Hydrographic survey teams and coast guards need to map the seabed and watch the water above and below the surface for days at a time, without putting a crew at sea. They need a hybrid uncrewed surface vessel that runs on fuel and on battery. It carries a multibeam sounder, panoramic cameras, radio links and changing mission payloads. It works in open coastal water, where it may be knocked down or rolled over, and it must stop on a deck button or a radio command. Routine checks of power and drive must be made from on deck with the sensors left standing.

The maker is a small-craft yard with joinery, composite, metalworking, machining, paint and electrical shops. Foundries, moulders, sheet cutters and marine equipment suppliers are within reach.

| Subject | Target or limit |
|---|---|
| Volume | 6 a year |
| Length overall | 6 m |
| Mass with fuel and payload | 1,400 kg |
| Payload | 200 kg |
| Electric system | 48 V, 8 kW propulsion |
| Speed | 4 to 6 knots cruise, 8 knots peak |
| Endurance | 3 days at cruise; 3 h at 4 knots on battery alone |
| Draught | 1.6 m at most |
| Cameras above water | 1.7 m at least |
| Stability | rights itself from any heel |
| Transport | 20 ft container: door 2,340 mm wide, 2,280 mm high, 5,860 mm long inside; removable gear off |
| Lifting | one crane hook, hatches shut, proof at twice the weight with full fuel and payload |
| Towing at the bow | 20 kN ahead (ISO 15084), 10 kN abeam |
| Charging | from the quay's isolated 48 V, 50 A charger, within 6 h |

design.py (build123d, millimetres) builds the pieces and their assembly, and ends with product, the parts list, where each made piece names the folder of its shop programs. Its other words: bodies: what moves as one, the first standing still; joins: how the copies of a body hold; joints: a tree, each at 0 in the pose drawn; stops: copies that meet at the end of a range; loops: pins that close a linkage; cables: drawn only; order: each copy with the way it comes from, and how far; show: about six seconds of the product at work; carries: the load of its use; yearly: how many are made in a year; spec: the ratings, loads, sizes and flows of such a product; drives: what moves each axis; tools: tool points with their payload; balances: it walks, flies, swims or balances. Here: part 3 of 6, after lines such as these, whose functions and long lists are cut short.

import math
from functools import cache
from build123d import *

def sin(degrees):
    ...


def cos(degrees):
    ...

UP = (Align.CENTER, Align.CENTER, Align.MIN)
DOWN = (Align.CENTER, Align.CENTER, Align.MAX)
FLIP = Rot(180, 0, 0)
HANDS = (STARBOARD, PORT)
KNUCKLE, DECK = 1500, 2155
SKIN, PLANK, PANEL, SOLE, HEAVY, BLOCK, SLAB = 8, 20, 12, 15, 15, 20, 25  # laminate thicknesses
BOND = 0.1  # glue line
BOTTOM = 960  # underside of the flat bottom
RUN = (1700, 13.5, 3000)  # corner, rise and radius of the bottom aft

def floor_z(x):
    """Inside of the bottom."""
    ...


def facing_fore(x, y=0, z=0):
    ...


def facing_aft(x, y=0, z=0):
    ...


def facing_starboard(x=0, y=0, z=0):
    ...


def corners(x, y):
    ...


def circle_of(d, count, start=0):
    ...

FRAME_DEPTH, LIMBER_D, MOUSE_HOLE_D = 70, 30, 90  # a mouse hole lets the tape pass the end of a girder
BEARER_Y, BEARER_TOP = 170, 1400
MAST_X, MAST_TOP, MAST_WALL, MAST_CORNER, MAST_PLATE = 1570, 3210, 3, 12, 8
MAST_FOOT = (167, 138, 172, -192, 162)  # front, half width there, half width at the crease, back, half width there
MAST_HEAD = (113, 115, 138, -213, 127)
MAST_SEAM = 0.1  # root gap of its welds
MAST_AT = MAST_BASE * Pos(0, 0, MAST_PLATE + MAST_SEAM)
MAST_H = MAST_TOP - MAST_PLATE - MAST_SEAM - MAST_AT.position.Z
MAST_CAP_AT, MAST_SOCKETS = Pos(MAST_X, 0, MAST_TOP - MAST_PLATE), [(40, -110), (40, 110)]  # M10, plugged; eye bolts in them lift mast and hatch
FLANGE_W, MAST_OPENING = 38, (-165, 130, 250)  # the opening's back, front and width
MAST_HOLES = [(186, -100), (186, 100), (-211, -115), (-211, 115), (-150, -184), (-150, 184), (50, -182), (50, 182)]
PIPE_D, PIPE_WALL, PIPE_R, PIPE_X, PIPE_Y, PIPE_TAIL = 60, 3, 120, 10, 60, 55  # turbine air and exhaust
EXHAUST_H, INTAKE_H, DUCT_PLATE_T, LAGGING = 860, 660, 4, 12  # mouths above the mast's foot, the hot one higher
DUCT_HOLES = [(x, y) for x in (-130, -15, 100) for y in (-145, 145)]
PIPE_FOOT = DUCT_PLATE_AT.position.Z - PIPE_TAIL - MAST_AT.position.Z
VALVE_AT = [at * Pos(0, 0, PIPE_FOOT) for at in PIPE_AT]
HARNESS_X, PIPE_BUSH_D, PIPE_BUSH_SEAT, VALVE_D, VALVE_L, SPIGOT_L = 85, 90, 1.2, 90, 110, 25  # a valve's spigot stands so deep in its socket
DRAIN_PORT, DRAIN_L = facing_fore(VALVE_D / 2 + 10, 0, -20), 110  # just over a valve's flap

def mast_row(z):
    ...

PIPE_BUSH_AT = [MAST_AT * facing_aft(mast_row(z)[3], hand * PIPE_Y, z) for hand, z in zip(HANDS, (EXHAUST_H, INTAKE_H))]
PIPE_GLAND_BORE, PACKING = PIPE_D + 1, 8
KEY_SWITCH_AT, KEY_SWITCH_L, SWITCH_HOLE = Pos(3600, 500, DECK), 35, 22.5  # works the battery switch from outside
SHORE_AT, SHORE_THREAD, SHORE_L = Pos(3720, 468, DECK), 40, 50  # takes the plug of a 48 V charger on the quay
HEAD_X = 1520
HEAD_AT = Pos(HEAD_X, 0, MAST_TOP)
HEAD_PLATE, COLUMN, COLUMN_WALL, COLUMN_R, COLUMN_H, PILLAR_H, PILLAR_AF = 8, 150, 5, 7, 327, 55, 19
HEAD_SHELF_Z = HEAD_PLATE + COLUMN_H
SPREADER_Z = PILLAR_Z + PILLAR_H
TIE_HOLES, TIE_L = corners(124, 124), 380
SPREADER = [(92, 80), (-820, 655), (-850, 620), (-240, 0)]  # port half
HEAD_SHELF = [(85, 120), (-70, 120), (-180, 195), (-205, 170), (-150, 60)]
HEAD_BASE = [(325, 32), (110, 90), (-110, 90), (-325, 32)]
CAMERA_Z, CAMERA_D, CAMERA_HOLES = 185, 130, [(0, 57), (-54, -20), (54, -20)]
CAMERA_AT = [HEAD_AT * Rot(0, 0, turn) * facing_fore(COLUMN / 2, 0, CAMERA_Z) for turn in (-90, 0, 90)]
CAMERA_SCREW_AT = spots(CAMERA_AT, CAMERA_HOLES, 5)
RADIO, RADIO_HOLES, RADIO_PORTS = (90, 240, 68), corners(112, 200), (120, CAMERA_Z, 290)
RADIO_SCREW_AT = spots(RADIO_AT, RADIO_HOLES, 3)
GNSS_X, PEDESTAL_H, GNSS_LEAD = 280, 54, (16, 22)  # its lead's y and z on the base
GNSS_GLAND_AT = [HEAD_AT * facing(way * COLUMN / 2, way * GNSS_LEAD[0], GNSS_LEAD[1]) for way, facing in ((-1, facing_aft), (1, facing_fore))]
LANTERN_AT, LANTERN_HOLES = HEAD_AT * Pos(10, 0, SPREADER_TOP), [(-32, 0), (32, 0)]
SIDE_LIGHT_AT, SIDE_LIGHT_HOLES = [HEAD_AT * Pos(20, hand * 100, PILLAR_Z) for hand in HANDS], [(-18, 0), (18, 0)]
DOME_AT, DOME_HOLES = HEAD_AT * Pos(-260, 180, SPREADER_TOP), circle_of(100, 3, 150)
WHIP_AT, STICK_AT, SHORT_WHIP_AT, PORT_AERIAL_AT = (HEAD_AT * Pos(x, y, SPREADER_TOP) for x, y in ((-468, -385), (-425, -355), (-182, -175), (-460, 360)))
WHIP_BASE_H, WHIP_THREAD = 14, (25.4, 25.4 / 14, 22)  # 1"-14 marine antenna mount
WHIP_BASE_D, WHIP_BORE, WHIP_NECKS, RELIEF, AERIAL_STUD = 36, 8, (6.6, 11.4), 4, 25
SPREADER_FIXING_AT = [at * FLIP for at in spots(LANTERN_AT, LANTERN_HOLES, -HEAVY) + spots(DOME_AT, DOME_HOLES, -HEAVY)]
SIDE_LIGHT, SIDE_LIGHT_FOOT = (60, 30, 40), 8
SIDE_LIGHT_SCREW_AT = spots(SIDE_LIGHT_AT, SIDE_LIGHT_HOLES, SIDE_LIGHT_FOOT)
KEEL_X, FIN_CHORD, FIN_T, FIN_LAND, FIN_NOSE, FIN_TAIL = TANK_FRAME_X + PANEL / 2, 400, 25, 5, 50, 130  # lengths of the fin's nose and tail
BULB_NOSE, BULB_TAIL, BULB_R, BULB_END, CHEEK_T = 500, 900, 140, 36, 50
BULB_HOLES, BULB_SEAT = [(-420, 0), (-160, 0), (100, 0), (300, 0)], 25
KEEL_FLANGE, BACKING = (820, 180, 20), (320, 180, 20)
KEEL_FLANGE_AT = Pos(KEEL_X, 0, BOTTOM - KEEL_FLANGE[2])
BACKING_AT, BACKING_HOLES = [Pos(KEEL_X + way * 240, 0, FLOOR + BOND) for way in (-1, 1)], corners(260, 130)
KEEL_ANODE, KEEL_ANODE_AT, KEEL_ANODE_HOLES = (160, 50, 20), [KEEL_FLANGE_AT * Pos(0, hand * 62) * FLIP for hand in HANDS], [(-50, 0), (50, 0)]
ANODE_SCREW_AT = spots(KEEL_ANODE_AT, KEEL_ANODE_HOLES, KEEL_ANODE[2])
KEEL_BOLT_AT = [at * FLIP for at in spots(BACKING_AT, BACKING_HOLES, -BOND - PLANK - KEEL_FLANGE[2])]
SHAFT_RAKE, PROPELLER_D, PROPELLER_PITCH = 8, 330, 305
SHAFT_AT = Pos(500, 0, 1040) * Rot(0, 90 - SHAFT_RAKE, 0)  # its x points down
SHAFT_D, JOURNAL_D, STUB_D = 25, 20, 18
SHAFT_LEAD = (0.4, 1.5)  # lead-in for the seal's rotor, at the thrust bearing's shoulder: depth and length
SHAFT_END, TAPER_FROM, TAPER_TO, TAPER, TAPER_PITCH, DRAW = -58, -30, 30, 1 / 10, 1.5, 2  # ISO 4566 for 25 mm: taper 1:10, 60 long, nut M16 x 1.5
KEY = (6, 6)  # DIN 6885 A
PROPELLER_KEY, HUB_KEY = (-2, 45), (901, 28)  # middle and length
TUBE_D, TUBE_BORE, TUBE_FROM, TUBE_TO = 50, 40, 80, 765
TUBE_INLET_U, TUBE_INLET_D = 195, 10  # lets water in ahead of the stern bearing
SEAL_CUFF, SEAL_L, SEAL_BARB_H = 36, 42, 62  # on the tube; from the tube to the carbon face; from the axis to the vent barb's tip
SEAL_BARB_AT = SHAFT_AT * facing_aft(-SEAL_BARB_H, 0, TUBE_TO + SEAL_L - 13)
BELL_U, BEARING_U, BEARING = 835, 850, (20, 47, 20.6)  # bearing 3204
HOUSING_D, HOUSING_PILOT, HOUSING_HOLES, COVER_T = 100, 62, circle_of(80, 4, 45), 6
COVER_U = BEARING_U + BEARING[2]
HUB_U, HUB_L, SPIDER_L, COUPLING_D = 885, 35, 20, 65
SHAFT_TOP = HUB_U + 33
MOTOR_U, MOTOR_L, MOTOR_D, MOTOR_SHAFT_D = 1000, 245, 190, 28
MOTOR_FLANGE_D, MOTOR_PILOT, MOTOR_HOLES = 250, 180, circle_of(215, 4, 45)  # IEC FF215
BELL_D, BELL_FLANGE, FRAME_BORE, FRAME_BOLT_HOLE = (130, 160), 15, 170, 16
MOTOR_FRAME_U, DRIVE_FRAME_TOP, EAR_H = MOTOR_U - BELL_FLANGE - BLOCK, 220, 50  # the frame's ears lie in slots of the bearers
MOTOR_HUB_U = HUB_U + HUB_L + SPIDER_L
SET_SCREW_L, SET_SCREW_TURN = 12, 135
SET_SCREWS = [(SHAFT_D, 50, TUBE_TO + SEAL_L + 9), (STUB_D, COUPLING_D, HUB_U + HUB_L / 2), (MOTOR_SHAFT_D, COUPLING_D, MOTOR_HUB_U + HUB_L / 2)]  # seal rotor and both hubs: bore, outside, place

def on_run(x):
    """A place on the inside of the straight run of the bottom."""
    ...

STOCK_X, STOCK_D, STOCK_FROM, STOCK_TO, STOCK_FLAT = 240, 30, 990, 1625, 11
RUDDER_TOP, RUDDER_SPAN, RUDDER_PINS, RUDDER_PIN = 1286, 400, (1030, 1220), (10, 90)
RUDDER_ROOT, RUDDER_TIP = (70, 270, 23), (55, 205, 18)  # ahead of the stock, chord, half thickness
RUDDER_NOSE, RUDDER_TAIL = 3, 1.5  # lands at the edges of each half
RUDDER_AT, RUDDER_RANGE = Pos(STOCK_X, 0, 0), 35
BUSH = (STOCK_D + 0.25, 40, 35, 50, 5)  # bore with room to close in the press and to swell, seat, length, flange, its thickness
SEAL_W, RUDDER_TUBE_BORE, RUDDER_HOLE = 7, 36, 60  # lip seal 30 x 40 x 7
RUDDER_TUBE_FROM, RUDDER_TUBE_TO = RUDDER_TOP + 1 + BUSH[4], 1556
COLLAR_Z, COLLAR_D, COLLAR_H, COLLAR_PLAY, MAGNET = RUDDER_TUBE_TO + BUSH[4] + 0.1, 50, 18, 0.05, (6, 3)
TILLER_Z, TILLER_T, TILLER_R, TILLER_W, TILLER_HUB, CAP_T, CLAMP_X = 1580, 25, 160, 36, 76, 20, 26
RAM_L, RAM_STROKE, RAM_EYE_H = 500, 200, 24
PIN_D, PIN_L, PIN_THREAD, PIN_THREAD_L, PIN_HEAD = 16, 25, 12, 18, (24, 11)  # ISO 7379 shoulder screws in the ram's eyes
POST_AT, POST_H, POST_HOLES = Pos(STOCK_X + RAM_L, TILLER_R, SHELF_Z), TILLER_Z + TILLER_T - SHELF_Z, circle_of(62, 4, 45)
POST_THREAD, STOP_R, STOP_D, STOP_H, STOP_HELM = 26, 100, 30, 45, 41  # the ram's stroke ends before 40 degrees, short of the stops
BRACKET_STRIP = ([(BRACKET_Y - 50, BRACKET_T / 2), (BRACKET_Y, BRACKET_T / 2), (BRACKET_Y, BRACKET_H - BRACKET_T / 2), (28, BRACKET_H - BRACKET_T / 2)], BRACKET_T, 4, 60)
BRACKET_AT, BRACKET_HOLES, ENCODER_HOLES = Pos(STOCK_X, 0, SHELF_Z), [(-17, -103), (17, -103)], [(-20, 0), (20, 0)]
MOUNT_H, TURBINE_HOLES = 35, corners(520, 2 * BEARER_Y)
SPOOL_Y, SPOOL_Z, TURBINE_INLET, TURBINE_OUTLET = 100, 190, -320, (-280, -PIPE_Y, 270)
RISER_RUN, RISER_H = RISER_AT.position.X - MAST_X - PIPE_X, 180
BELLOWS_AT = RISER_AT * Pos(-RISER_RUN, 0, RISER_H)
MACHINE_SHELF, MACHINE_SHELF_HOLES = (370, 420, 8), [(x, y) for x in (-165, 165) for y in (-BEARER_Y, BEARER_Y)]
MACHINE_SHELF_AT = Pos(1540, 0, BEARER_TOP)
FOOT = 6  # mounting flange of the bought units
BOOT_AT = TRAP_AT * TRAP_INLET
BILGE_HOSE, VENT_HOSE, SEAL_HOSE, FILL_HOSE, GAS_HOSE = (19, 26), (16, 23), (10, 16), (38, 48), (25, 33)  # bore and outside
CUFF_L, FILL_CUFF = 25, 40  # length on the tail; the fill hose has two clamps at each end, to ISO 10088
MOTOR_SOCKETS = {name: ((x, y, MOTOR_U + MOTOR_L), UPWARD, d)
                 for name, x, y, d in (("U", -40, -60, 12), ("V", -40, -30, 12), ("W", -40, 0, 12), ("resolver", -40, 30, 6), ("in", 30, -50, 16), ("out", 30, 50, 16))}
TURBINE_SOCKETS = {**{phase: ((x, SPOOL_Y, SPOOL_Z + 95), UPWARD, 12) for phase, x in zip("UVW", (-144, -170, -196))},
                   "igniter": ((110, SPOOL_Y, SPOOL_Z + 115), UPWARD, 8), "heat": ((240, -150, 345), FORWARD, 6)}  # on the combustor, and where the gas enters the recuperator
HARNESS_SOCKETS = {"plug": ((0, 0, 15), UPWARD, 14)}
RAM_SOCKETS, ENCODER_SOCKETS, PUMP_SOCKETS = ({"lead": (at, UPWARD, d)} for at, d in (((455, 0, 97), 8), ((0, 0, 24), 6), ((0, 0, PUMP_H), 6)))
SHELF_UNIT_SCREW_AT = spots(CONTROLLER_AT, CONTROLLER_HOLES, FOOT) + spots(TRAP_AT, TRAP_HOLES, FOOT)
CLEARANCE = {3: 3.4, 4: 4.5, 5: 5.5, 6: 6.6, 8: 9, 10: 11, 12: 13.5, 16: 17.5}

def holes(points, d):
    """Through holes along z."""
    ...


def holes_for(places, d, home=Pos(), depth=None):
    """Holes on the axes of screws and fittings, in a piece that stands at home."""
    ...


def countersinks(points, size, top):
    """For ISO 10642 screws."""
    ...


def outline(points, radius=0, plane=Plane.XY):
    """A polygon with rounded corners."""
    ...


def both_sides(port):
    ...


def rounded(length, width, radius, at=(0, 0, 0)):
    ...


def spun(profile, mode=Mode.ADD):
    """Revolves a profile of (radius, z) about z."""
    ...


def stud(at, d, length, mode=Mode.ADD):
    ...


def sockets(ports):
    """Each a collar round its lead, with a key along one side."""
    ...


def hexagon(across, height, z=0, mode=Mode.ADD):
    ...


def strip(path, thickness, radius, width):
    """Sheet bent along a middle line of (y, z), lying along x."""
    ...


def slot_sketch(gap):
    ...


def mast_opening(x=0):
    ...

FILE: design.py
# ================================================================ keel
def bulb_sketch():
    """The upper half of the ballast's outline."""
    with BuildSketch() as sketch:
        with BuildLine():
            EllipticalCenterArc((0, 0), BULB_NOSE, BULB_R, start_angle=0, arc_size=90)
            TangentArc((0, BULB_R), (-BULB_TAIL, BULB_END), tangent=(-1, 0))
            Polyline((-BULB_TAIL, BULB_END), (-BULB_TAIL, 0), (BULB_NOSE, 0))
        make_face()
    return sketch.sketch


FIN_FOOT, FIN_TOP, FIN_FAIRING = BULB_R + 60, BOTTOM - KEEL_FLANGE[2] - BULB_R, 80
FIN_HOLES = [(40 + x, (FIN_FOOT + FIN_TOP) / 2 + y) for x, y in corners(140, 480)]  # they hold it on the mill, and are filled before painting


def make_ballast_plate():
    """Carries the cheeks, under the fin."""
    with BuildPart() as plate:
        with BuildSketch():
            add(bulb_sketch())
            mirror(about=Plane.XZ)
            Polygon((FIN_CHORD / 2 + FIN_FAIRING, 0), (FIN_CHORD / 2, FIN_FOOT), (-FIN_CHORD / 2, FIN_FOOT), (-FIN_CHORD / 2 - FIN_FAIRING, 0), align=None)
        extrude(amount=FIN_T, dir=(0, 0, 1))
        holes(BULB_HOLES, CLEARANCE[16])
    return plate.part


def make_keel_fin():
    edge, middle = FIN_CHORD / 2, FIN_T / 2
    with BuildPart() as fin:
        with BuildSketch(Plane.XZ.offset(-FIN_TOP)):
            with BuildLine():
                for side in (-1, 1):
                    face, land = middle + side * middle, middle + side * FIN_LAND / 2
                    Line((FIN_TAIL - edge, face), (edge - FIN_NOSE, face))
                    TangentArc((edge - FIN_NOSE, face), (edge, land), tangent=(1, 0))
                    TangentArc((FIN_TAIL - edge, face), (-edge, land), tangent=(-1, 0))
                    Line((side * edge, middle - FIN_LAND / 2), (side * edge, middle + FIN_LAND / 2))
            make_face()
        extrude(amount=FIN_TOP - FIN_FOOT, dir=(0, -1, 0))
        holes(FIN_HOLES, CLEARANCE[6])
    return fin.part


@cache
def make_ballast_cheek():
    with BuildPart() as pocket:
        Cone(24, 27, CHEEK_T, align=UP)
        fillet(pocket.edges().sort_by(Axis.Z)[0], 3)
    with BuildPart() as cheek:
        revolve(bulb_sketch(), Axis.X, 180)
        scale(by=(1, 1, CHEEK_T / BULB_R), about=(0, 0, 0))
        with Locations(*[(x, y, BULB_SEAT) for x, y in BULB_HOLES]):
            add(pocket.part, mode=Mode.SUBTRACT)
        holes(BULB_HOLES, CLEARANCE[16])
    return cheek.part


def make_keel_flange():
    with BuildPart() as flange:
        extrude(rounded(*KEEL_FLANGE[:2], 50), KEEL_FLANGE[2])
        holes_for(KEEL_BOLT_AT, CLEARANCE[16], KEEL_FLANGE_AT)
        holes_for(ANODE_SCREW_AT, 8, KEEL_FLANGE_AT)
    return flange.part


@cache
def make_keel_anode():
    with BuildPart() as anode:
        extrude(rounded(*KEEL_ANODE[:2], 20), KEEL_ANODE[2])
        chamfer(anode.edges().group_by(Axis.Z)[-1], 6)
        holes(KEEL_ANODE_HOLES, CLEARANCE[8])
    return anode.part


@cache
def make_keel_backing():
    with BuildPart() as plate:
        extrude(rounded(*BACKING[:2], 20), BACKING[2])
        holes(BACKING_HOLES, 16)
    return plate.part


# ================================================================ mast
def mast_half(front):
    """The three facets ahead of or behind the crease; their edges at the crease are square to the sheet."""
    way = 1 if front else -1
    (end, end_half, half), (top, _, top_half) = (((nose, nose_half, half) if front else (back, back_half, half)) for nose, nose_half, half, back, back_half in (MAST_FOOT, MAST_HEAD))
    with BuildPart() as shell:
        extrude(outline([(-way * PANEL, 0), (end, 0), (top, MAST_H), (-way * PANEL, MAST_H)], plane=Plane.XZ), 2 * half, both=True)
        edges = []
        for hand in HANDS:
            foot, upward, along = Vector(0, hand * half, 0), Vector(0, hand * (top_half - half), MAST_H), Vector(end, hand * (end_half - half), 0)
            outward = (upward.cross(along) * way * hand).normalized()
            split(bisect_by=Plane(foot, z_dir=outward), keep=Keep.BOTTOM)
            edges.append(Plane(foot + Vector(way * MAST_SEAM / 2 + max(0, way * outward.X) * way * MAST_WALL, 0, 0), z_dir=outward.cross(upward) * way * hand))
        fillet([edge for edge in shell.edges() if edge.length > MAST_H and way * edge.center().X > 0], MAST_CORNER)
        offset(amount=-MAST_WALL, openings=[*shell.faces().filter_by(Plane.XY), *shell.faces().filter_by(Plane.YZ)], kind=Kind.INTERSECTION)
        for edge in edges:
            split(bisect_by=edge)
    return shell.part


def make_mast_front():
    return mast_half(True)


def make_mast_back():
    with BuildPart() as half:
        add(mast_half(False))
        holes_for(PIPE_BUSH_AT, PIPE_BUSH_D, MAST_AT, 15)
    return half.part


def mast_plan(row, more, radius):
    nose, nose_half, half, back, back_half = row
    return outline(both_sides([(nose + more, nose_half + 0.8 * more), (0, half + more), (back - more, back_half + more)]), radius)


def make_mast_flange():
    with BuildPart() as flange:
        extrude(mast_plan(MAST_FOOT, FLANGE_W, 30), MAST_PLATE)
        extrude(mast_opening(), MAST_PLATE, mode=Mode.SUBTRACT)
        countersinks(MAST_HOLES, 10, MAST_PLATE)
    return flange.part


def make_mast_ring():
    """Under the hatch"""
    with BuildPart() as ring:
        extrude(mast_plan(MAST_FOOT, FLANGE_W + 5, 30), SLAB)
        extrude(mast_opening(), SLAB, mode=Mode.SUBTRACT)
        holes(MAST_HOLES, 10)
        holes(DUCT_HOLES, 6)
    return ring.part


def make_mast_cap():
    with BuildPart() as cap:
        extrude(mast_plan(MAST_HEAD, 0, MAST_CORNER), MAST_PLATE)
        holes(MAST_SOCKETS, 10)
        holes([(HEAD_X - MAST_X + x, y) for x, y in TIE_HOLES], 8)
        holes([(HEAD_X - MAST_X, 0)], 25)  # for the gland that keeps spray out of the mast
    return cap.part


def pipe_reach(height):
    return PIPE_X - mast_row(height)[3] + 6


def elbow(start, corner, end, lagging=False):
    """A pipe with one bend, through points of (x, z), or the tape round it."""
    with BuildPart() as pipe:
        with BuildLine(Plane.XZ) as path:
            FilletPolyline(start, corner, end, radius=PIPE_R)
        with BuildSketch(Plane(path.line @ 0, x_dir=(0, 1, 0), z_dir=path.line % 0)):
            Circle(PIPE_D / 2 + (LAGGING if lagging else 0))
            Circle(PIPE_D / 2 - (0 if lagging else PIPE_WALL), mode=Mode.SUBTRACT)
        sweep()
    return pipe.part


def mast_pipe(height):
    return elbow((0, PIPE_FOOT), (0, height), (-pipe_reach(height), height))


def make_exhaust_pipe():
    return mast_pipe(EXHAUST_H)


def make_intake_pipe():
    return mast_pipe(INTAKE_H)


def make_exhaust_wrap():
    """From the duct plate to the bush."""
    return elbow((0, PIPE_FOOT + PIPE_TAIL + 10), (0, EXHAUST_H), (24 - pipe_reach(EXHAUST_H), EXHAUST_H), lagging=True)


def make_harness_socket():
    with BuildPart() as socket:
        hexagon(29, 5)
        stud((0, 0, -10), 25, 25)
        sockets(HARNESS_SOCKETS)
    return socket.part


def make_duct_plate():
    back, front, width = MAST_OPENING
    with BuildPart() as plate:
        extrude(rounded(front - back + 30, width + 70, 20, ((back + front) / 2, 0, 0)), DUCT_PLATE_T)
        holes([(PIPE_X, PIPE_Y)], PIPE_D + 0.2)
        holes([(PIPE_X, -PIPE_Y)], PIPE_BUSH_D)
        holes([(HARNESS_X, 0)], 25)
        holes(DUCT_HOLES, CLEARANCE[6])
    return plate.part

def insulating_bush(bore):
    seat = PIPE_BUSH_D / 2 - BOND
    spun([(bore, -14), (seat - 1, -14), (seat, -13), (seat, PIPE_BUSH_SEAT), (seat + 6, PIPE_BUSH_SEAT), (seat + 5, 4), (bore, 4)])


@cache
def make_pipe_bush():
    """Keeps a pipe's heat from the mast."""
    with BuildPart() as bush:
        insulating_bush(PIPE_D / 2 + BOND)
    return bush.part


def make_pipe_gland():
    """Keeps the exhaust's heat from the duct plate. Only its ring of soft packing bears on the pipe; the two are drawn as one"""
    pipe, bore, middle = PIPE_D / 2, PIPE_GLAND_BORE / 2, -5
    with BuildPart() as gland:
        insulating_bush(bore)
        spun([(bore, middle - PACKING / 2), (bore, middle + PACKING / 2), (pipe, middle + PACKING / 2 - 1), (pipe, middle - PACKING / 2 + 1)])
    return gland.part


@cache
def make_flap_valve():
    """Shuts its pipe while the turbine stands, or the boat heels too far. Shut, it opens the drain port; flap and port are inside it"""
    r, body = PIPE_D / 2, VALVE_D / 2
    with BuildPart() as valve:
        spun([(r, 25), (r + 6, 25), (r + 6, 0), (body, -5), (body, -60), (r, -65), (r, -VALVE_L), (r - 3, -VALVE_L), (r - 3, 0), (r, 0)])
        stud(facing_aft(-40, 0, -32), 40, 45)
        stud(DRAIN_PORT * FLIP, 26, 15)
        stud(DRAIN_PORT * FLIP, 16, 14, Mode.SUBTRACT)
    return valve.part


def drain_fitting(tail):
    """On an M16 x 1.5 thread: a plug, or a tube long enough to keep its hose cool."""
    with BuildPart() as fitting:
        hexagon(22, 8)
        stud(FLIP, 16, 11)
        if tail:
            stud(Pos(), BILGE_HOSE[0], tail)
            holes([(0, 0)], 12)
    return fitting.part


def make_valve_wrap():
    """Round the bellows, the valve and the pipe's tail."""
    r, top, bottom = VALVE_D / 2, PIPE_TAIL - 12, -VALVE_L - under_valve(BELLOWS_AT) - 40
    with BuildPart() as wrap:
        spun([(r, top), (r, -60), (r + 5, -65), (r + 5, bottom), (r + 5 + LAGGING, bottom), (r + 5 + LAGGING, top)])
        stud(facing_aft(0, 0, -32), 42, VALVE_D, Mode.SUBTRACT)
        stud(DRAIN_PORT * Pos(0, 0, -r), 30, VALVE_D, Mode.SUBTRACT)
    return wrap.part


def make_stop_button():
    with BuildPart() as button:
        spun([(0, -50), (10, -50), (10, -20), (11, -20), (11, 0), (16, 0), (16, 10), (10, 10), (10, 16), (20, 16), (20, 24), (14, 29), (0, 30)])
    return button.part


def make_key_switch():
    with BuildPart() as switch:
        spun([(0, -KEY_SWITCH_L), (10, -KEY_SWITCH_L), (10, -16), (11, -16), (11, 0), (14.5, 0), (13, 3), (0, 3)])
        with Locations((0, 0, 3)):
            Box(9, 2, 10, align=DOWN, mode=Mode.SUBTRACT)
    return switch.part


def make_shore_inlet():
    """With its cap screwed on"""
    r = SHORE_THREAD / 2
    with BuildPart() as inlet:
        spun([(0, -SHORE_L), (r - 1, -SHORE_L), (r - 1, -22), (r, -22), (r, 0), (r + 8, 0), (r + 7, 3), (r + 2, 3), (r + 1, 6), (0, 6)])
        with Locations((0, 0, 6)):
            Box(26, 4, 3, align=DOWN, mode=Mode.SUBTRACT)
    return inlet.part


# ================================================================ head
def make_head_base():
    with BuildPart() as base:
        extrude(outline(both_sides(HEAD_BASE), 20), HEAD_PLATE)
        holes(TIE_HOLES, CLEARANCE[8])
        holes([(0, 0)], 60)
        holes([(way * GNSS_X, 0) for way in (-1, 1)], CLEARANCE[10])
    return base.part


def make_head_column():
    home = HEAD_AT * Pos(0, 0, HEAD_PLATE)
    through_wall = dict(home=home, depth=12)
    with BuildPart() as column:
        with BuildSketch():
            RectangleRounded(COLUMN, COLUMN, COLUMN_R)
            RectangleRounded(COLUMN - 2 * COLUMN_WALL, COLUMN - 2 * COLUMN_WALL, COLUMN_R - COLUMN_WALL, mode=Mode.SUBTRACT)
        extrude(amount=COLUMN_H)
        holes_for(CAMERA_AT, 24, **through_wall)
        holes_for(CAMERA_SCREW_AT + RADIO_SCREW_AT, 4, **through_wall)
        holes_for([HEAD_AT * facing_aft(-COLUMN / 2, 0, z) for z in RADIO_PORTS], 50, **through_wall)
        holes_for(GNSS_GLAND_AT, 12, **through_wall)
        holes_for([home * Rot(0, 0, turn) * facing_fore(COLUMN / 2, 0, 7) for turn in (-90, 90)], 6, **through_wall)  # drains
    return column.part


def make_head_shelf():
    with BuildPart() as shelf:
        extrude(outline(both_sides(HEAD_SHELF), 10), HEAD_PLATE)
        extrude(rounded(24, 84, 10, (-110, 0, 0)), HEAD_PLATE, mode=Mode.SUBTRACT)
        holes(TIE_HOLES, CLEARANCE[8])
        holes([(10, 0)], 50)
        holes_for(SIDE_LIGHT_SCREW_AT, 4, HEAD_AT * Pos(0, 0, HEAD_SHELF_Z))
    return shelf.part


@cache
def make_head_pillar():
    """The nut of a tie rod, and the spreader's foot."""
    with BuildPart() as pillar:
        hexagon(PILLAR_AF, PILLAR_H)
        holes([(0, 0)], 8)
    return pillar.part


def make_spreader():
    home = HEAD_AT * Pos(0, 0, SPREADER_Z)
    with BuildPart() as spreader:
        extrude(outline(both_sides(SPREADER), 14), HEAVY)
        countersinks(TIE_HOLES, 8, HEAVY)
        holes_for([WHIP_AT, STICK_AT, SHORT_WHIP_AT, PORT_AERIAL_AT], CLEARANCE[16], home)
        holes_for(SPREADER_FIXING_AT, CLEARANCE[6], home)
        holes_for([LANTERN_AT, DOME_AT], 18, home)
    return spreader.part


PEDESTAL = [(18, PEDESTAL_H), (18, 30), (26, 8), (26, 0)]  # radius and height, from the top down


@cache
def make_gnss_pedestal():
    with BuildPart() as pedestal:
        spun([(0, PEDESTAL_H), *PEDESTAL, (0, 0)])
        holes([(0, 0)], CLEARANCE[10])
    return pedestal.part


@cache
def make_gnss_antenna():
    with BuildPart() as puck:
        Cylinder(47, 35, align=UP)
        fillet(puck.edges().group_by(Axis.Z)[-1], 10)
        stud((0, 0, 0), 10, 22, Mode.SUBTRACT)
    return puck.part


@cache
def make_camera():
    with BuildPart() as camera:
        spun([(0, 0), (CAMERA_D / 2, 0), (CAMERA_D / 2, 5), (51, 5), (48, 15), (34, 22), (15, 24), (15, 18), (0, 18)])
        split(bisect_by=Plane.XZ.offset(54), keep=Keep.BOTTOM)
        holes([(0, -104)], CAMERA_D)  # the hollow under its lens
        holes(CAMERA_HOLES, CLEARANCE[4])
    return camera.part


@cache
def make_camera_lens():
    with BuildPart() as lens:
        Cylinder(15, 12, align=UP)
        fillet(lens.edges().group_by(Axis.Z)[-1], 6)
    return lens.part


def make_radio_unit():
    with BuildPart() as radio:
        extrude(rounded(130, RADIO[1], 6), 3)
        extrude(rounded(*RADIO[:2], 8), RADIO[2])
        with Locations((0, 0, RADIO[2])), GridLocations(10, 1, 7, 1):
            Box(4, RADIO[1] - 30, 6, align=DOWN, mode=Mode.SUBTRACT)
        holes(RADIO_HOLES, CLEARANCE[4])
    return radio.part


def make_lantern():
    with BuildPart() as lantern:
        extrude(rounded(100, 100, 8), 107)
        chamfer(lantern.edges().group_by(Axis.Z)[-1], 3)
        holes_for([Pos(x, y) for x, y in LANTERN_HOLES], 6, depth=14)
    return lantern.part


@cache
def make_side_light():
    with BuildPart() as light:
        extrude(rounded(*SIDE_LIGHT[:2], 12), SIDE_LIGHT[2])
        with Locations(*[(x, y, SIDE_LIGHT[2]) for x, y in SIDE_LIGHT_HOLES]):
            CounterBoreHole(CLEARANCE[4] / 2, 4, SIDE_LIGHT[2] - SIDE_LIGHT_FOOT)
    return light.part


def make_satellite_dome():
    with BuildPart() as dome:
        with BuildSketch(Plane.XZ):
            with BuildLine():
                Polyline((0, 130), (0, 0), (120, 0), (120, 25))
                EllipticalCenterArc((0, 25), 120, 105, start_angle=0, arc_size=90)
            make_face()
        revolve(axis=Axis.Z)
        holes_for([Pos(x, y) for x, y in DOME_HOLES], 6, depth=14)
    return dome.part


def aerial(profile):
    """A rod antenna on an M16 stud."""
    with BuildPart() as rod:
        spun([(0, -AERIAL_STUD), (8, -AERIAL_STUD), (8, 0), *profile, (0, profile[-1][1])])
    return rod.part


def make_whip_base():
    d, _, length = WHIP_THREAD
    h, top, r, (lower, upper) = WHIP_BASE_H, WHIP_BASE_H + length, WHIP_BASE_D / 2, WHIP_NECKS
    with BuildPart() as base:
        spun([(0, -AERIAL_STUD), (7, -AERIAL_STUD), (8, 1 - AERIAL_STUD), (8, -RELIEF), (lower, -RELIEF), (lower, 0), (r, 0), (r, h), (upper, h), (upper, h + RELIEF),
              (d / 2, h + RELIEF), (d / 2, top - 1.2), (d / 2 - 1.2, top), (0, top)])
        holes([(0, 0)], WHIP_BORE)
    return base.part


def make_coax_grommet():
    """Seals the lead in the whip's base"""
    with BuildPart() as grommet:
        spun([(3.1, -5), (5, -5), (7, -2), (7, 0), (WHIP_BORE / 2, 0), (WHIP_BORE / 2, 8), (3.1, 8)])
    return grommet.part


def make_whip():
    d, _, length = WHIP_THREAD
    with BuildPart() as whip:
        spun([(0, length + 3), (d / 2, length + 3), (d / 2, 0), (18, 0), (18, 195), (12, 205), (7, 1355), (4, 1360), (0, 1360)])
    return whip.part


def make_stick_antenna():
    return aerial([(15, 0), (15, 212), (11, 218)])


def make_short_whip():
    return aerial([(22, 0), (22, 35), (9, 45), (8, 385), (5, 392)])


def make_port_antenna():
    return aerial([(24, 0), (24, 180), (20, 205), (9, 225), (7, 260)])


# ================================================================ driveline
def taper_r(u):
    return SHAFT_D / 2 - (TAPER_TO - u) * TAPER / 2


KEY_SEATS = [(*PROPELLER_KEY, taper_r(PROPELLER_KEY[0]) - 3.5), (*HUB_KEY, STUB_D / 2 - 3.5)]  # middle, length, floor from the axis
LOCKNUT_THREAD = (COVER_U + 0.4, HUB_U - 4)  # M20 x 1
SHAFT_TAIL = [(7, SHAFT_END), (8, SHAFT_END + 1), (8, TAPER_FROM - 4), (7, TAPER_FROM - 4), (7, TAPER_FROM), (taper_r(TAPER_FROM), TAPER_FROM), (SHAFT_D / 2, TAPER_TO)]
SHAFT_HEAD = [(SHAFT_D / 2, BEARING_U - SHAFT_LEAD[1]), (SHAFT_D / 2 - SHAFT_LEAD[0], BEARING_U), (JOURNAL_D / 2, BEARING_U), (JOURNAL_D / 2, LOCKNUT_THREAD[1]),
              (STUB_D / 2, LOCKNUT_THREAD[1] + 1), (STUB_D / 2, SHAFT_TOP - 1), (STUB_D / 2 - 1, SHAFT_TOP)]


def key_sketch(middle, length, floor):
    with BuildSketch(Plane((-floor, 0, middle), x_dir=(0, 0, 1), z_dir=(-1, 0, 0))) as sketch:
        SlotOverall(length, KEY[0])
    return sketch.sketch


def make_propeller_shaft():
    with BuildPart() as shaft:
        spun([(0, SHAFT_END), *SHAFT_TAIL, *SHAFT_HEAD, (0, SHAFT_TOP)])
        for seat in KEY_SEATS:
            extrude(key_sketch(*seat), 10, mode=Mode.SUBTRACT)
    return shaft.part


def parallel_key(seat):
    with BuildPart() as key:
        extrude(key_sketch(*seat), KEY[1])
    return key.part


def keyway(seat, z0, z1):
    with Locations((0, 0, z0)):
        Box(seat[2] + KEY[1] + 0.3, KEY[0], z1 - z0, align=(Align.MAX, Align.CENTER, Align.MIN), mode=Mode.SUBTRACT)


def make_propeller():
    """Three blades, right-handed. The hub overhangs the taper's small end, so that the nut draws it on."""
    tip, aft, fore = PROPELLER_D / 2, TAPER_FROM - DRAW, TAPER_TO - DRAW
    sections = []
    for r, chord, thick, skew in ((19, 46, 13, 0), (50, 82, 10, 0), (90, 116, 7, 4), (125, 112, 5, 10), (150, 76, 3.5, 17), (tip - 2, 22, 2, 24)):
        pitch_angle = math.degrees(math.atan(PROPELLER_PITCH / (2 * math.pi * max(r, 28))))
        with BuildSketch(Plane((r, 0, -DRAW), x_dir=(0, cos(pitch_angle), sin(pitch_angle)), z_dir=(1, 0, 0))) as sketch:
            with Locations((-skew, 0)):
                Ellipse(chord / 2, thick / 2)
        sections.append(sketch.sketch)
    with BuildPart() as blade:
        loft(sections)
    with BuildPart() as propeller:
        spun([(0, aft), (22, aft), (27, aft + 12), (27, fore), (0, fore)])
        with PolarLocations(0, 3):
            add(blade.part)
        spun([(0, aft), (taper_r(aft), aft), (taper_r(fore), fore), (0, fore)], Mode.SUBTRACT)
        keyway(KEY_SEATS[0], aft, fore)
    return propeller.part


def ring(bore, outside, z0, z1):
    with BuildPart() as part:
        spun([(bore / 2, z0), (outside / 2, z0), (outside / 2, z1), (bore / 2, z1)])
    return part.part


def make_anode():
    with BuildPart() as anode:
        spun([(SHAFT_D / 2, 42), (21, 42), (26, 50), (26, 60), (21, 68), (SHAFT_D / 2, 68)])
    return anode.part


def make_stern_tube():
    with BuildPart() as tube:
        add(ring(TUBE_BORE, TUBE_D, TUBE_FROM, TUBE_TO))
        holes_for([facing_starboard(0, 0, TUBE_INLET_U)], TUBE_INLET_D, depth=TUBE_D)
    return tube.part


def make_stern_bearing():
    """Fluted rubber in a laminate shell, 25 x 40 x 100."""
    with BuildPart() as bearing:
        add(ring(SHAFT_D + 0.15, TUBE_BORE - 0.1, TUBE_FROM, TUBE_FROM + 100))
        holes_for([Pos(x, y, TUBE_FROM) for x, y in circle_of(SHAFT_D + 1, 8)], 4, depth=110)
    return bearing.part


def make_shaft_seal():
    """Bellows and carbon face. The barb at its highest point lets the air out, so that the face stays wet."""
    u, face, barb = TUBE_TO, TUBE_TO + SEAL_L, SHAFT_AT.inverse() * SEAL_BARB_AT * FLIP
    with BuildPart() as seal:
        spun([(25, u - SEAL_CUFF), (30, u - SEAL_CUFF), (30, u + 2), (25, u + 7), (30, u + 12), (25, u + 17), (25, face), (14, face), (14, face - 5), (20, face - 5), (20, u), (25, u)])
        stud(barb, SEAL_HOSE[0], SEAL_BARB_H - 22)
        stud(barb, SEAL_HOSE[0] - 4, SEAL_BARB_H, Mode.SUBTRACT)
    return seal.part


@cache
def worm_clamp(d, z):
    """DIN 3017, band 12 wide; its screw lies toward -x."""
    with BuildPart() as clamp:
        add(ring(d, d + 1.6, z - 6, z + 6))
        with Locations((-d / 2 - 5, 0, z)):
            Box(9.8, 14, 12)
        stud(facing_starboard(-d / 2 - 5.5, 0, z), 8, 15)
    return clamp.part


@cache
def hose_end(bore, outside, length=CUFF_L, clamps=1):
    """The length of a hose that lies on a tail, as one piece with its clamps"""
    with BuildPart() as end:
        add(ring(bore, outside, -length, 0))
        for k in range(clamps):
            add(worm_clamp(outside - 0.6, -length * (k + 0.5) / clamps))
    return end.part


def set_screw_hole(bore, outside, u):
    stud(Rot(0, 0, SET_SCREW_TURN) * facing_fore(0, 0, u), 6, outside, Mode.SUBTRACT)


def make_seal_rotor():
    with BuildPart() as rotor:
        add(ring(SHAFT_D, 50, TUBE_TO + SEAL_L, TUBE_TO + SEAL_L + 18))
        set_screw_hole(*SET_SCREWS[0])
    return rotor.part


def make_skeg():
    """Between the bottom and the stern tube, on the centreline."""
    aft, fore = ((SHAFT_AT * Pos(-TUBE_D / 2 - BOND, 0, u)).position for u in (TUBE_FROM + 15, 470))
    hull = lambda x: (x, floor_z(x) - PLANK / cos(RUN[1]) - BOND)
    with BuildPart() as skeg:
        extrude(outline([(aft.X, aft.Z), (fore.X, fore.Z), hull(fore.X), hull(aft.X - 25)]), BLOCK)
    return skeg.part


def make_shaft_log():
    with BuildPart() as filling:
        extrude(slot_sketch(0), -PLANK)
        stud(SHAFT_AT, TUBE_D, TUBE_TO, Mode.SUBTRACT)
    return filling.part


def make_motor_frame():
    """Stands on the bottom between the bearers, square to the shaft."""
    foot, half, ears = 100, BEARER_Y - BLOCK / 2 - BOND, EAR_H - DRIVE_FRAME_TOP
    for _ in range(20):
        corner = (SHAFT_AT * Pos(foot, 0, MOTOR_FRAME_U)).position
        foot += corner.Z - floor_z(corner.X) - BOND
    with BuildPart() as frame:
        extrude(outline(both_sides([(-DRIVE_FRAME_TOP, half + BLOCK), (ears, half + BLOCK), (ears, half), (foot, half)])), BLOCK)
        holes([(0, 0)], FRAME_BORE)
        holes([(foot, hand * 125) for hand in HANDS], LIMBER_D)
        holes(MOTOR_HOLES, FRAME_BOLT_HOLE)
    return frame.part


def make_bell_housing():
    """It encloses the coupling; both its seats are bored in one set-up."""
    (small, large), back = (d / 2 for d in BELL_D), MOTOR_U - BELL_FLANGE
    pilot, seat = (HOUSING_PILOT + 0.03) / 2, (MOTOR_PILOT + 0.04) / 2
    with BuildPart() as bell:
        spun([(pilot, BELL_U), (small, BELL_U), (large, MOTOR_FRAME_U), (large, back), (MOTOR_FLANGE_D / 2, back), (MOTOR_FLANGE_D / 2, MOTOR_U), (seat, MOTOR_U), (seat, MOTOR_U - 5),
              (large - 8, MOTOR_U - 5), (large - 8, MOTOR_FRAME_U), (small - 7, HOUSING_FACE), (pilot, HOUSING_FACE)])
        holes_for([Pos(x, y, BELL_U) for x, y in HOUSING_HOLES], 8, depth=BELL_FLANGE + 1)
        holes_for([Pos(x, y, MOTOR_U) for x, y in MOTOR_HOLES], CLEARANCE[12], depth=BELL_FLANGE + 1)
        stud(Rot(0, 0, SET_SCREW_TURN) * facing_fore(0, 0, SET_SCREWS[1][2]), 11, large, Mode.SUBTRACT)  # for the key of the shaft hub's set screw
    return bell.part


HOUSING_FACE = BEARING_U
HOUSING_OUTSIDE = [(HOUSING_PILOT / 2 - 1, BEARING_U - 7), (HOUSING_PILOT / 2, BEARING_U - 6), (HOUSING_PILOT / 2, HOUSING_FACE), (HOUSING_D / 2, HOUSING_FACE), (HOUSING_D / 2, COVER_U)]
HOUSING_INSIDE = [(BEARING[1] / 2 + 0.8, COVER_U), (BEARING[1] / 2, COVER_U - 0.8), (BEARING[1] / 2, BEARING_U), (20, BEARING_U), (20, BEARING_U - 7)]


def make_thrust_housing():
    with BuildPart() as housing:
        spun(HOUSING_OUTSIDE + HOUSING_INSIDE)
        holes_for([Pos(x, y, HOUSING_FACE) for x, y in HOUSING_HOLES], CLEARANCE[8], depth=30)
    return housing.part


def make_thrust_cover():
    with BuildPart() as cover:
        Cylinder(HOUSING_D / 2, COVER_T, align=UP)
        holes([(0, 0)], 40)
        holes(HOUSING_HOLES, CLEARANCE[8])
    return cover.part


def make_locknut():
    with BuildPart() as nut:
        add(ring(JOURNAL_D, 32, 0, 6))
        with PolarLocations(16, 4):
            Box(4, 4, 6, align=UP, mode=Mode.SUBTRACT)
    return nut.part


def jaws(start, count, width, z):
    """Sectors of the jaw coupling."""
    with BuildSketch(Plane.XY.offset(z)) as sketch:
        with PolarLocations(0, count, start):
            Polygon((0, 0), (50 * cos(width / 2), -50 * sin(width / 2)), (50 * cos(width / 2), 50 * sin(width / 2)), align=None)
        Circle(COUPLING_D / 2, mode=Mode.INTERSECT)
        Circle(18, mode=Mode.SUBTRACT)
    return sketch.sketch


def make_shaft_hub():
    with BuildPart() as hub:
        add(ring(STUB_D, COUPLING_D, HUB_U, HUB_U + HUB_L))
        extrude(jaws(0, 3, 36, HUB_U + HUB_L), SPIDER_L - 2)
        keyway(KEY_SEATS[1], HUB_U, HUB_U + HUB_L)
        set_screw_hole(*SET_SCREWS[1])
    return hub.part


def make_spider():
    with BuildPart() as spider:
        add(ring(29, 36, HUB_U + HUB_L, MOTOR_HUB_U))
        extrude(jaws(30, 6, 24, HUB_U + HUB_L + 1), SPIDER_L - 2)
    return spider.part


def make_motor_hub():
    with BuildPart() as hub:
        add(ring(MOTOR_SHAFT_D, COUPLING_D, MOTOR_HUB_U, MOTOR_HUB_U + HUB_L))
        extrude(jaws(60, 3, 36, MOTOR_HUB_U), 2 - SPIDER_L)
        with Locations((0, 0, MOTOR_HUB_U)):
            Box(MOTOR_SHAFT_D / 2 + 3.3, 8, HUB_L, align=(Align.MAX, Align.CENTER, Align.MIN), mode=Mode.SUBTRACT)
        set_screw_hole(*SET_SCREWS[2])
    return hub.part


def make_motor():
    """Water-jacketed stator and end shields."""
    u, r = MOTOR_U, MOTOR_D / 2
    end = u + MOTOR_L
    with BuildPart() as motor:
        spun([(15.05, u - 4), (MOTOR_PILOT / 2, u - 4), (MOTOR_PILOT / 2, u), (MOTOR_FLANGE_D / 2, u), (MOTOR_FLANGE_D / 2, u + 15), (r - 7, u + 15), (r - 7, u + 35), (r, u + 42),
              (r, end - 8), (r - 8, end), (0, end), (0, end - 10), (15.05, end - 10), (15.05, end - 30), (56, end - 30), (56, u + 25), (15.05, u + 25)])
        holes_for([Pos(x, y, u) for x, y in MOTOR_HOLES], CLEARANCE[12], depth=16)
        sockets(MOTOR_SOCKETS)
    return motor.part


def make_motor_rotor():
    u, end = MOTOR_U, MOTOR_U + MOTOR_L
    with BuildPart() as rotor:
        spun([(0, MOTOR_HUB_U), (14, MOTOR_HUB_U), (14, u - 4), (15, u - 4), (15, u + 25.1), (22, u + 25.1), (22, u + 45), (55, u + 45), (55, end - 50), (22, end - 50), (22, end - 30.1),
              (15, end - 30.1), (15, end - 12), (0, end - 12)])
        with Locations((0, 0, MOTOR_HUB_U + 2)):
            Box(MOTOR_SHAFT_D / 2 + 3, 8, 45, align=(Align.MAX, Align.CENTER, Align.MIN))  # its key
    return rotor.part


# ================================================================ steering
def foil(ahead, chord, half):
    """One face of the rudder's section, from nose to tail, as (x, thickness): an elliptic nose, then an arc."""
    shoulder = ahead - 0.3 * chord
    with BuildLine() as line:
        EllipticalCenterArc((shoulder, RUDDER_NOSE), 0.3 * chord, half - RUDDER_NOSE, start_angle=0, arc_size=90)
        TangentArc((shoulder, half), (ahead - chord, RUDDER_TAIL), tangent=(-1, 0))
    return line.wire()


def make_port_rudder_half():
    """x forward, y down from the root, z outboard."""
    sections = []
    for y, (ahead, chord, half) in ((0, RUDDER_ROOT), (RUDDER_SPAN, RUDDER_TIP)):
        with BuildSketch(Plane.XZ.offset(-y)) as sketch:
            with BuildLine():
                add(foil(ahead, chord, half))
                Polyline((ahead, RUDDER_NOSE), (ahead, 0), (ahead - chord, 0), (ahead - chord, RUDDER_TAIL))
            make_face()
        sections.append(sketch.sketch)
    pin_d, pin_l = RUDDER_PIN
    with BuildPart() as half:
        loft(sections, ruled=True)
        with BuildSketch():
            SlotCenterToCenter(2 * (RUDDER_TOP - STOCK_FROM), STOCK_D + 2 * BOND, rotation=90)
            split(bisect_by=Plane.YZ)
        revolve(axis=Axis.Y, mode=Mode.SUBTRACT)
        for z in RUDDER_PINS:
            with BuildSketch():
                with Locations((-pin_l / 6, RUDDER_TOP - z)):
                    SlotOverall(pin_l + pin_d + 2, pin_d + 2 * BOND)
            extrude(amount=pin_d / 2 + BOND, mode=Mode.SUBTRACT)
    return half.part


def make_starboard_rudder_half():
    with BuildPart() as half:
        mirror(make_port_rudder_half(), Plane.XZ)
    return half.part


def make_rudder_stock():
    r = STOCK_D / 2
    with BuildPart() as stock:
        spun([(0, STOCK_FROM), (r - 1, STOCK_FROM), (r, STOCK_FROM + 1), (r, STOCK_TO - 3), (r - 1, STOCK_TO), (0, STOCK_TO)])
        stud((0, 0, STOCK_TO - MAGNET[1]), MAGNET[0] + 0.1, MAGNET[1], Mode.SUBTRACT)
        with Locations((0, -STOCK_FLAT, TILLER_Z - 0.2)):
            Box(STOCK_D, r, TILLER_T + 0.4, align=(Align.CENTER, Align.MAX, Align.MIN), mode=Mode.SUBTRACT)
        holes_for([facing_fore(0, 0, z) for z in RUDDER_PINS], RUDDER_PIN[0], depth=STOCK_D)
    return stock.part


TOP_SEAT = BUSH[2] + 2 * SEAL_W


def make_rudder_tube():
    z0, z1, seat, bore = RUDDER_TUBE_FROM, RUDDER_TUBE_TO, BUSH[1] / 2, RUDDER_TUBE_BORE / 2
    with BuildPart() as tube:
        spun([(seat + 1, z0), (TUBE_D / 2, z0), (TUBE_D / 2, z1), (seat + 1, z1), (seat, z1 - 1), (seat, z1 - TOP_SEAT), (bore, z1 - TOP_SEAT),
              (bore, z0 + BUSH[2] + 1), (seat, z0 + BUSH[2] + 1), (seat, z0 + 1)])
    return tube.part


def make_rudder_log():
    with BuildPart() as filling:
        stud(on_run(STOCK_X + 1.5) * FLIP, RUDDER_HOLE, PLANK)
        stud(RUDDER_AT, TUBE_D, DECK, Mode.SUBTRACT)
    return filling.part


BUSH_OUTSIDE = [(BUSH[1] / 2 - 0.6, -BUSH[2]), (BUSH[1] / 2 + 0.04, 2 - BUSH[2]), (BUSH[1] / 2 + 0.04, 0), (BUSH[3] / 2, 0), (BUSH[3] / 2, BUSH[4])]


@cache
def make_rudder_bush():
    with BuildPart() as bush:
        spun([(BUSH[0] / 2 + 0.8, -BUSH[2]), *BUSH_OUTSIDE, (BUSH[0] / 2, BUSH[4]), (BUSH[0] / 2, 0.8 - BUSH[2])])
    return bush.part


@cache
def make_lip_seal():
    r, seat = STOCK_D / 2, BUSH[1] / 2
    with BuildPart() as seal:
        spun([(r, 1), (r + 1.5, 0), (r + 2, 5), (seat - 1.5, 5), (seat - 1.5, 0), (seat, 0), (seat, SEAL_W), (r + 1, SEAL_W)])
    return seal.part


def make_thrust_collar():
    r, bore = COLLAR_D / 2, STOCK_D / 2 + COLLAR_PLAY / 2
    with BuildPart() as collar:
        spun([(bore, 0), (r, 0), (r, COLLAR_H - 1), (r - 1, COLLAR_H), (bore + 0.8, COLLAR_H), (bore, COLLAR_H - 0.8)])
        stud(facing_fore(0, 0, COLLAR_H / 2), 8, r, Mode.SUBTRACT)
    return collar.part


TILLER_BACK = -STOCK_FLAT + 1  # the cap bears on the stock's flat, 1 clear of the tiller


def make_tiller():
    with BuildPart() as tiller:
        with BuildSketch() as sketch:
            hub, arm = TILLER_HUB / 2, TILLER_W / 2
            Polygon((hub, TILLER_BACK), (hub, 26), (arm, 56), (arm, TILLER_R), (-arm, TILLER_R), (-arm, 56), (-hub, 26), (-hub, TILLER_BACK), align=None)
            fillet(sketch.vertices().filter_by_position(Axis.Y, 20, 60), 12)
            with Locations((0, TILLER_R)):
                Circle(arm)
            with Locations((0, -STOCK_D / 2)):
                SlotCenterToCenter(STOCK_D, STOCK_D + 0.04, rotation=90, mode=Mode.SUBTRACT)
        extrude(amount=TILLER_T)
        holes([(0, TILLER_R)], PIN_THREAD)
        holes_for([facing_starboard(way * CLAMP_X, TILLER_BACK, TILLER_T / 2) for way in (-1, 1)], 8, depth=24)
    return tiller.part


def make_tiller_cap():
    with BuildPart() as cap:
        Box(TILLER_HUB, TILLER_T, CAP_T, align=UP)
        holes([(way * CLAMP_X, 0) for way in (-1, 1)], CLEARANCE[8])
    return cap.part


POST = [(16, POST_H), (17, POST_H - 1), (17, 10), (40, 10), (40, 0)]


def make_ram_post():
    with BuildPart() as post:
        spun([(0, POST_H), *POST, (0, 0)])
        holes(POST_HOLES, CLEARANCE[6])
        holes_for([Pos(0, 0, POST_H)], PIN_THREAD, depth=POST_THREAD)
    return post.part


@cache
def make_rudder_stop():
    return ring(CLEARANCE[8], STOP_D, 0, STOP_H)


RAM_PISTON = 275  # from the rod's eye


def make_ram():
    """Tube, gear case and motor; x runs from the rod's eye at mid stroke."""
    along = lambda x, z=0: facing_fore(x, 0, z)
    with BuildPart() as ram:
        stud(along(130), 40, 310)
        with Locations((455, 0, 32)):
            Box(40, 66, 130)
        fillet(ram.edges().filter_by(Axis.X).filter_by(lambda edge: abs(edge.center().Y) > 30), 20)
        stud(along(285, 64), 60, 150)
        with Locations((RAM_L - 14, 0, 0)):
            Box(28, 26, RAM_EYE_H)
        with Locations((RAM_L, 0, 0)):
            Cylinder(13, RAM_EYE_H)
        holes([(RAM_L, 0)], PIN_D + 0.1)
        stud(along(130), 20.1, 50, Mode.SUBTRACT)
        stud(along(RAM_PISTON - RAM_STROKE / 2), 30.1, RAM_STROKE + 25, Mode.SUBTRACT)
        sockets(RAM_SOCKETS)
    return ram.part


def make_ram_rod():
    with BuildPart() as rod:
        Cylinder(13, RAM_EYE_H)
        stud(facing_fore(0), 20, RAM_PISTON)
        stud(facing_fore(RAM_PISTON), 30, 25)
        holes([(0, 0)], PIN_D + 0.1)
    return rod.part


@cache
def make_ram_pin():
    """ISO 7379 shoulder screw 16 x 25, M12."""
    shank, shoulder, head, top = PIN_THREAD / 2, PIN_D / 2, PIN_HEAD[0] / 2, PIN_L + PIN_HEAD[1]
    with BuildPart() as pin:
        spun([(0, -PIN_THREAD_L), (shank, -PIN_THREAD_L), (shank, 0), (shoulder, 0), (shoulder, PIN_L), (head, PIN_L), (head, top), (0, top)])
        hexagon(8, 6, top - 6, Mode.SUBTRACT)
    return pin.part


def make_encoder_bracket():
    with BuildPart() as bracket:
        strip(*BRACKET_STRIP)
        holes(BRACKET_HOLES, CLEARANCE[6])
        holes([(0, 0)], 23)
        holes(ENCODER_HOLES, 4)
    return bracket.part


def make_rudder_encoder():
    with BuildPart() as encoder:
        extrude(rounded(54, 34, 12), FOOT)
        stud((0, 0, 0), 30, 24)
        stud((0, 0, -6), 22, 6)
        holes(ENCODER_HOLES, CLEARANCE[4])
        sockets(ENCODER_SOCKETS)
    return encoder.part


# ================================================================ machinery
SPOOL_AT = facing_fore(0, SPOOL_Y, SPOOL_Z)


def make_turbine():
    """Generator, compressor, combustor and recuperator on one skid."""
    with BuildPart() as core:
        spun([(27, TURBINE_INLET), (30, TURBINE_INLET), (30, -245), (62, -230), (62, -110), (100, -100), (110, -80), (110, -50), (95, -30), (95, 160), (70, 215), (0, 225),
              (0, 130), (44, 130), (44, 60), (10.05, 60), (10.05, -30), (44, -30), (44, -90), (10.05, -90), (10.05, -110), (22, -110), (22, -205), (10.05, -205), (10.05, -222), (27, -222)])
    with BuildPart() as turbine:
        extrude(rounded(580, 400, 20), 6)
        holes(TURBINE_HOLES, CLEARANCE[8])
        extrude(rounded(440, 185, 25, (0, -107.5, 0)), 370)
        for x, height in ((-170, 135), (110, 105)):
            with Locations((x, SPOOL_Y, 0)):
                Box(20, 90, height, align=UP)
        add(SPOOL_AT * core.part)
        stud(facing_starboard(175, 70, SPOOL_Z), 70, 100)  # duct to the recuperator
        stud(facing_fore(*TURBINE_OUTLET), PIPE_D, 70)
        stud(facing_fore(*TURBINE_OUTLET), PIPE_D - 6, 60, Mode.SUBTRACT)
        with Locations((-170, SPOOL_Y, SPOOL_Z + 50)):
            Box(84, 60, 45, align=UP)  # terminal box
        for name, d in (("igniter", 24), ("heat", 18)):
            at, way, _ = TURBINE_SOCKETS[name]
            stud(Plane(at, z_dir=tuple(way)).location * FLIP, d, 30)
        sockets(TURBINE_SOCKETS)
    return turbine.part

def make_turbine_spool():
    with BuildPart() as spool:
        spun([(0, -221), (10, -221), (10, -204.9), (20, -204.9), (20, -110.1), (10, -110.1), (10, -85), (22, -85), (26, -60), (42, -40), (42, -35), (10, -35), (10, 65),
              (42, 65), (42, 75), (28, 95), (24, 120), (0, 120)])
    return spool.part


def make_air_filter():
    r = PIPE_D / 2
    with BuildPart() as cone:
        spun([(r, 25), (r + 4, 25), (r + 4, 0), (55, -5), (42, -115), (0, -115), (0, -110), (r, -110)])
    return cone.part


def make_exhaust_riser():
    return elbow((0, 0), (-RISER_RUN, 0), (-RISER_RUN, RISER_H))


def make_riser_wrap():
    return elbow((-45, 0), (-RISER_RUN, 0), (-RISER_RUN, RISER_H - 30), lagging=True)


def make_sleeve_clamp():
    with BuildPart() as clamp:
        add(ring(PIPE_D, PIPE_D + 4, -40, 40))
        with Locations((0, PIPE_D / 2 + 10, 0)):
            Box(22, 19, 80)
        for z in (-22, 22):
            stud(facing_fore(-20, PIPE_D / 2 + 11, z), 12, 40)
    return clamp.part


def under_valve(place):
    """From a place up to the lower mouth of a flap valve."""
    return VALVE_AT[0].position.Z - VALVE_L - place.position.Z


def valve_socket(h):
    """Radius and height, up the outside and down the inside of a socket with a funnel."""
    r, top = PIPE_D / 2, h + SPIGOT_L
    return [(r + 4, h), (r + 4, top - 2), (r + 15, top + 14), (r + 12, top + 14), (r, top)]


def socket_clamp(h):
    """Its screw faces the service hatch; drawn as one piece with the socket"""
    with Locations(Rot(0, 0, 180)):
        add(worm_clamp(PIPE_D + 7.4, h + SPIGOT_L / 2 - 1))


def make_exhaust_bellows():
    """The valve's spigot slides into its upper socket as the mast hatch is lowered, and is clamped there."""
    r, h = PIPE_D / 2, under_valve(BELLOWS_AT)
    folds = [(r + (9 if k % 2 else 3), 10 + k * (h - 20) / 12) for k in range(13)]
    with BuildPart() as bellows:
        spun([(r, -25), (r + 5, -25), (r + 5, 0), *folds, *valve_socket(h)])
        socket_clamp(h)
    return bellows.part


def make_intake_boot():
    """It is clamped on the valve's spigot, so that all the air passes the water trap."""
    r, h = PIPE_D / 2, under_valve(BOOT_AT)
    with BuildPart() as boot:
        spun([(r, -30), (r + 4, -30), *valve_socket(h)])
        socket_clamp(h)
    return boot.part


@cache
def make_turbine_mount():
    """Its steel cap holds the rubber captive when the boat rolls over."""
    with BuildPart() as mount:
        spun([(0, -20), (4, -20), (4, 0), (20, 0), (20, 3), (15, 3), (15, 10), (22, 10), (22, MOUNT_H - 3), (19, MOUNT_H), (4, MOUNT_H), (4, MOUNT_H + 20), (0, MOUNT_H + 20)])
    return mount.part


def make_machinery_shelf():
    with BuildPart() as shelf:
        extrude(rounded(*MACHINE_SHELF[:2], 15), MACHINE_SHELF[2])
        holes(MACHINE_SHELF_HOLES, CLEARANCE[8])
        holes_for(SHELF_UNIT_SCREW_AT, 5, MACHINE_SHELF_AT)
    return shelf.part


def flange(points, size=5, rim=8):
    """The mounting flange of a bought unit."""
    extrude(rounded(2 * (max(x for x, _ in points) + rim), 2 * (max(y for _, y in points) + rim), 5), FOOT)
    holes(points, CLEARANCE[size])


def cased_unit(size, points, ports, fins=0, screw=5):
    length, width, height = size
    with BuildPart() as unit:
        flange(points, screw)
        extrude(rounded(length, width, 6), height)
        if fins:
            with Locations((0, 0, height)), GridLocations((length - 20) / fins, 1, fins, 1):
                Box((length - 20) / fins * 0.6, width, height / 5, align=DOWN, mode=Mode.SUBTRACT)
        sockets(ports)
    return unit.part
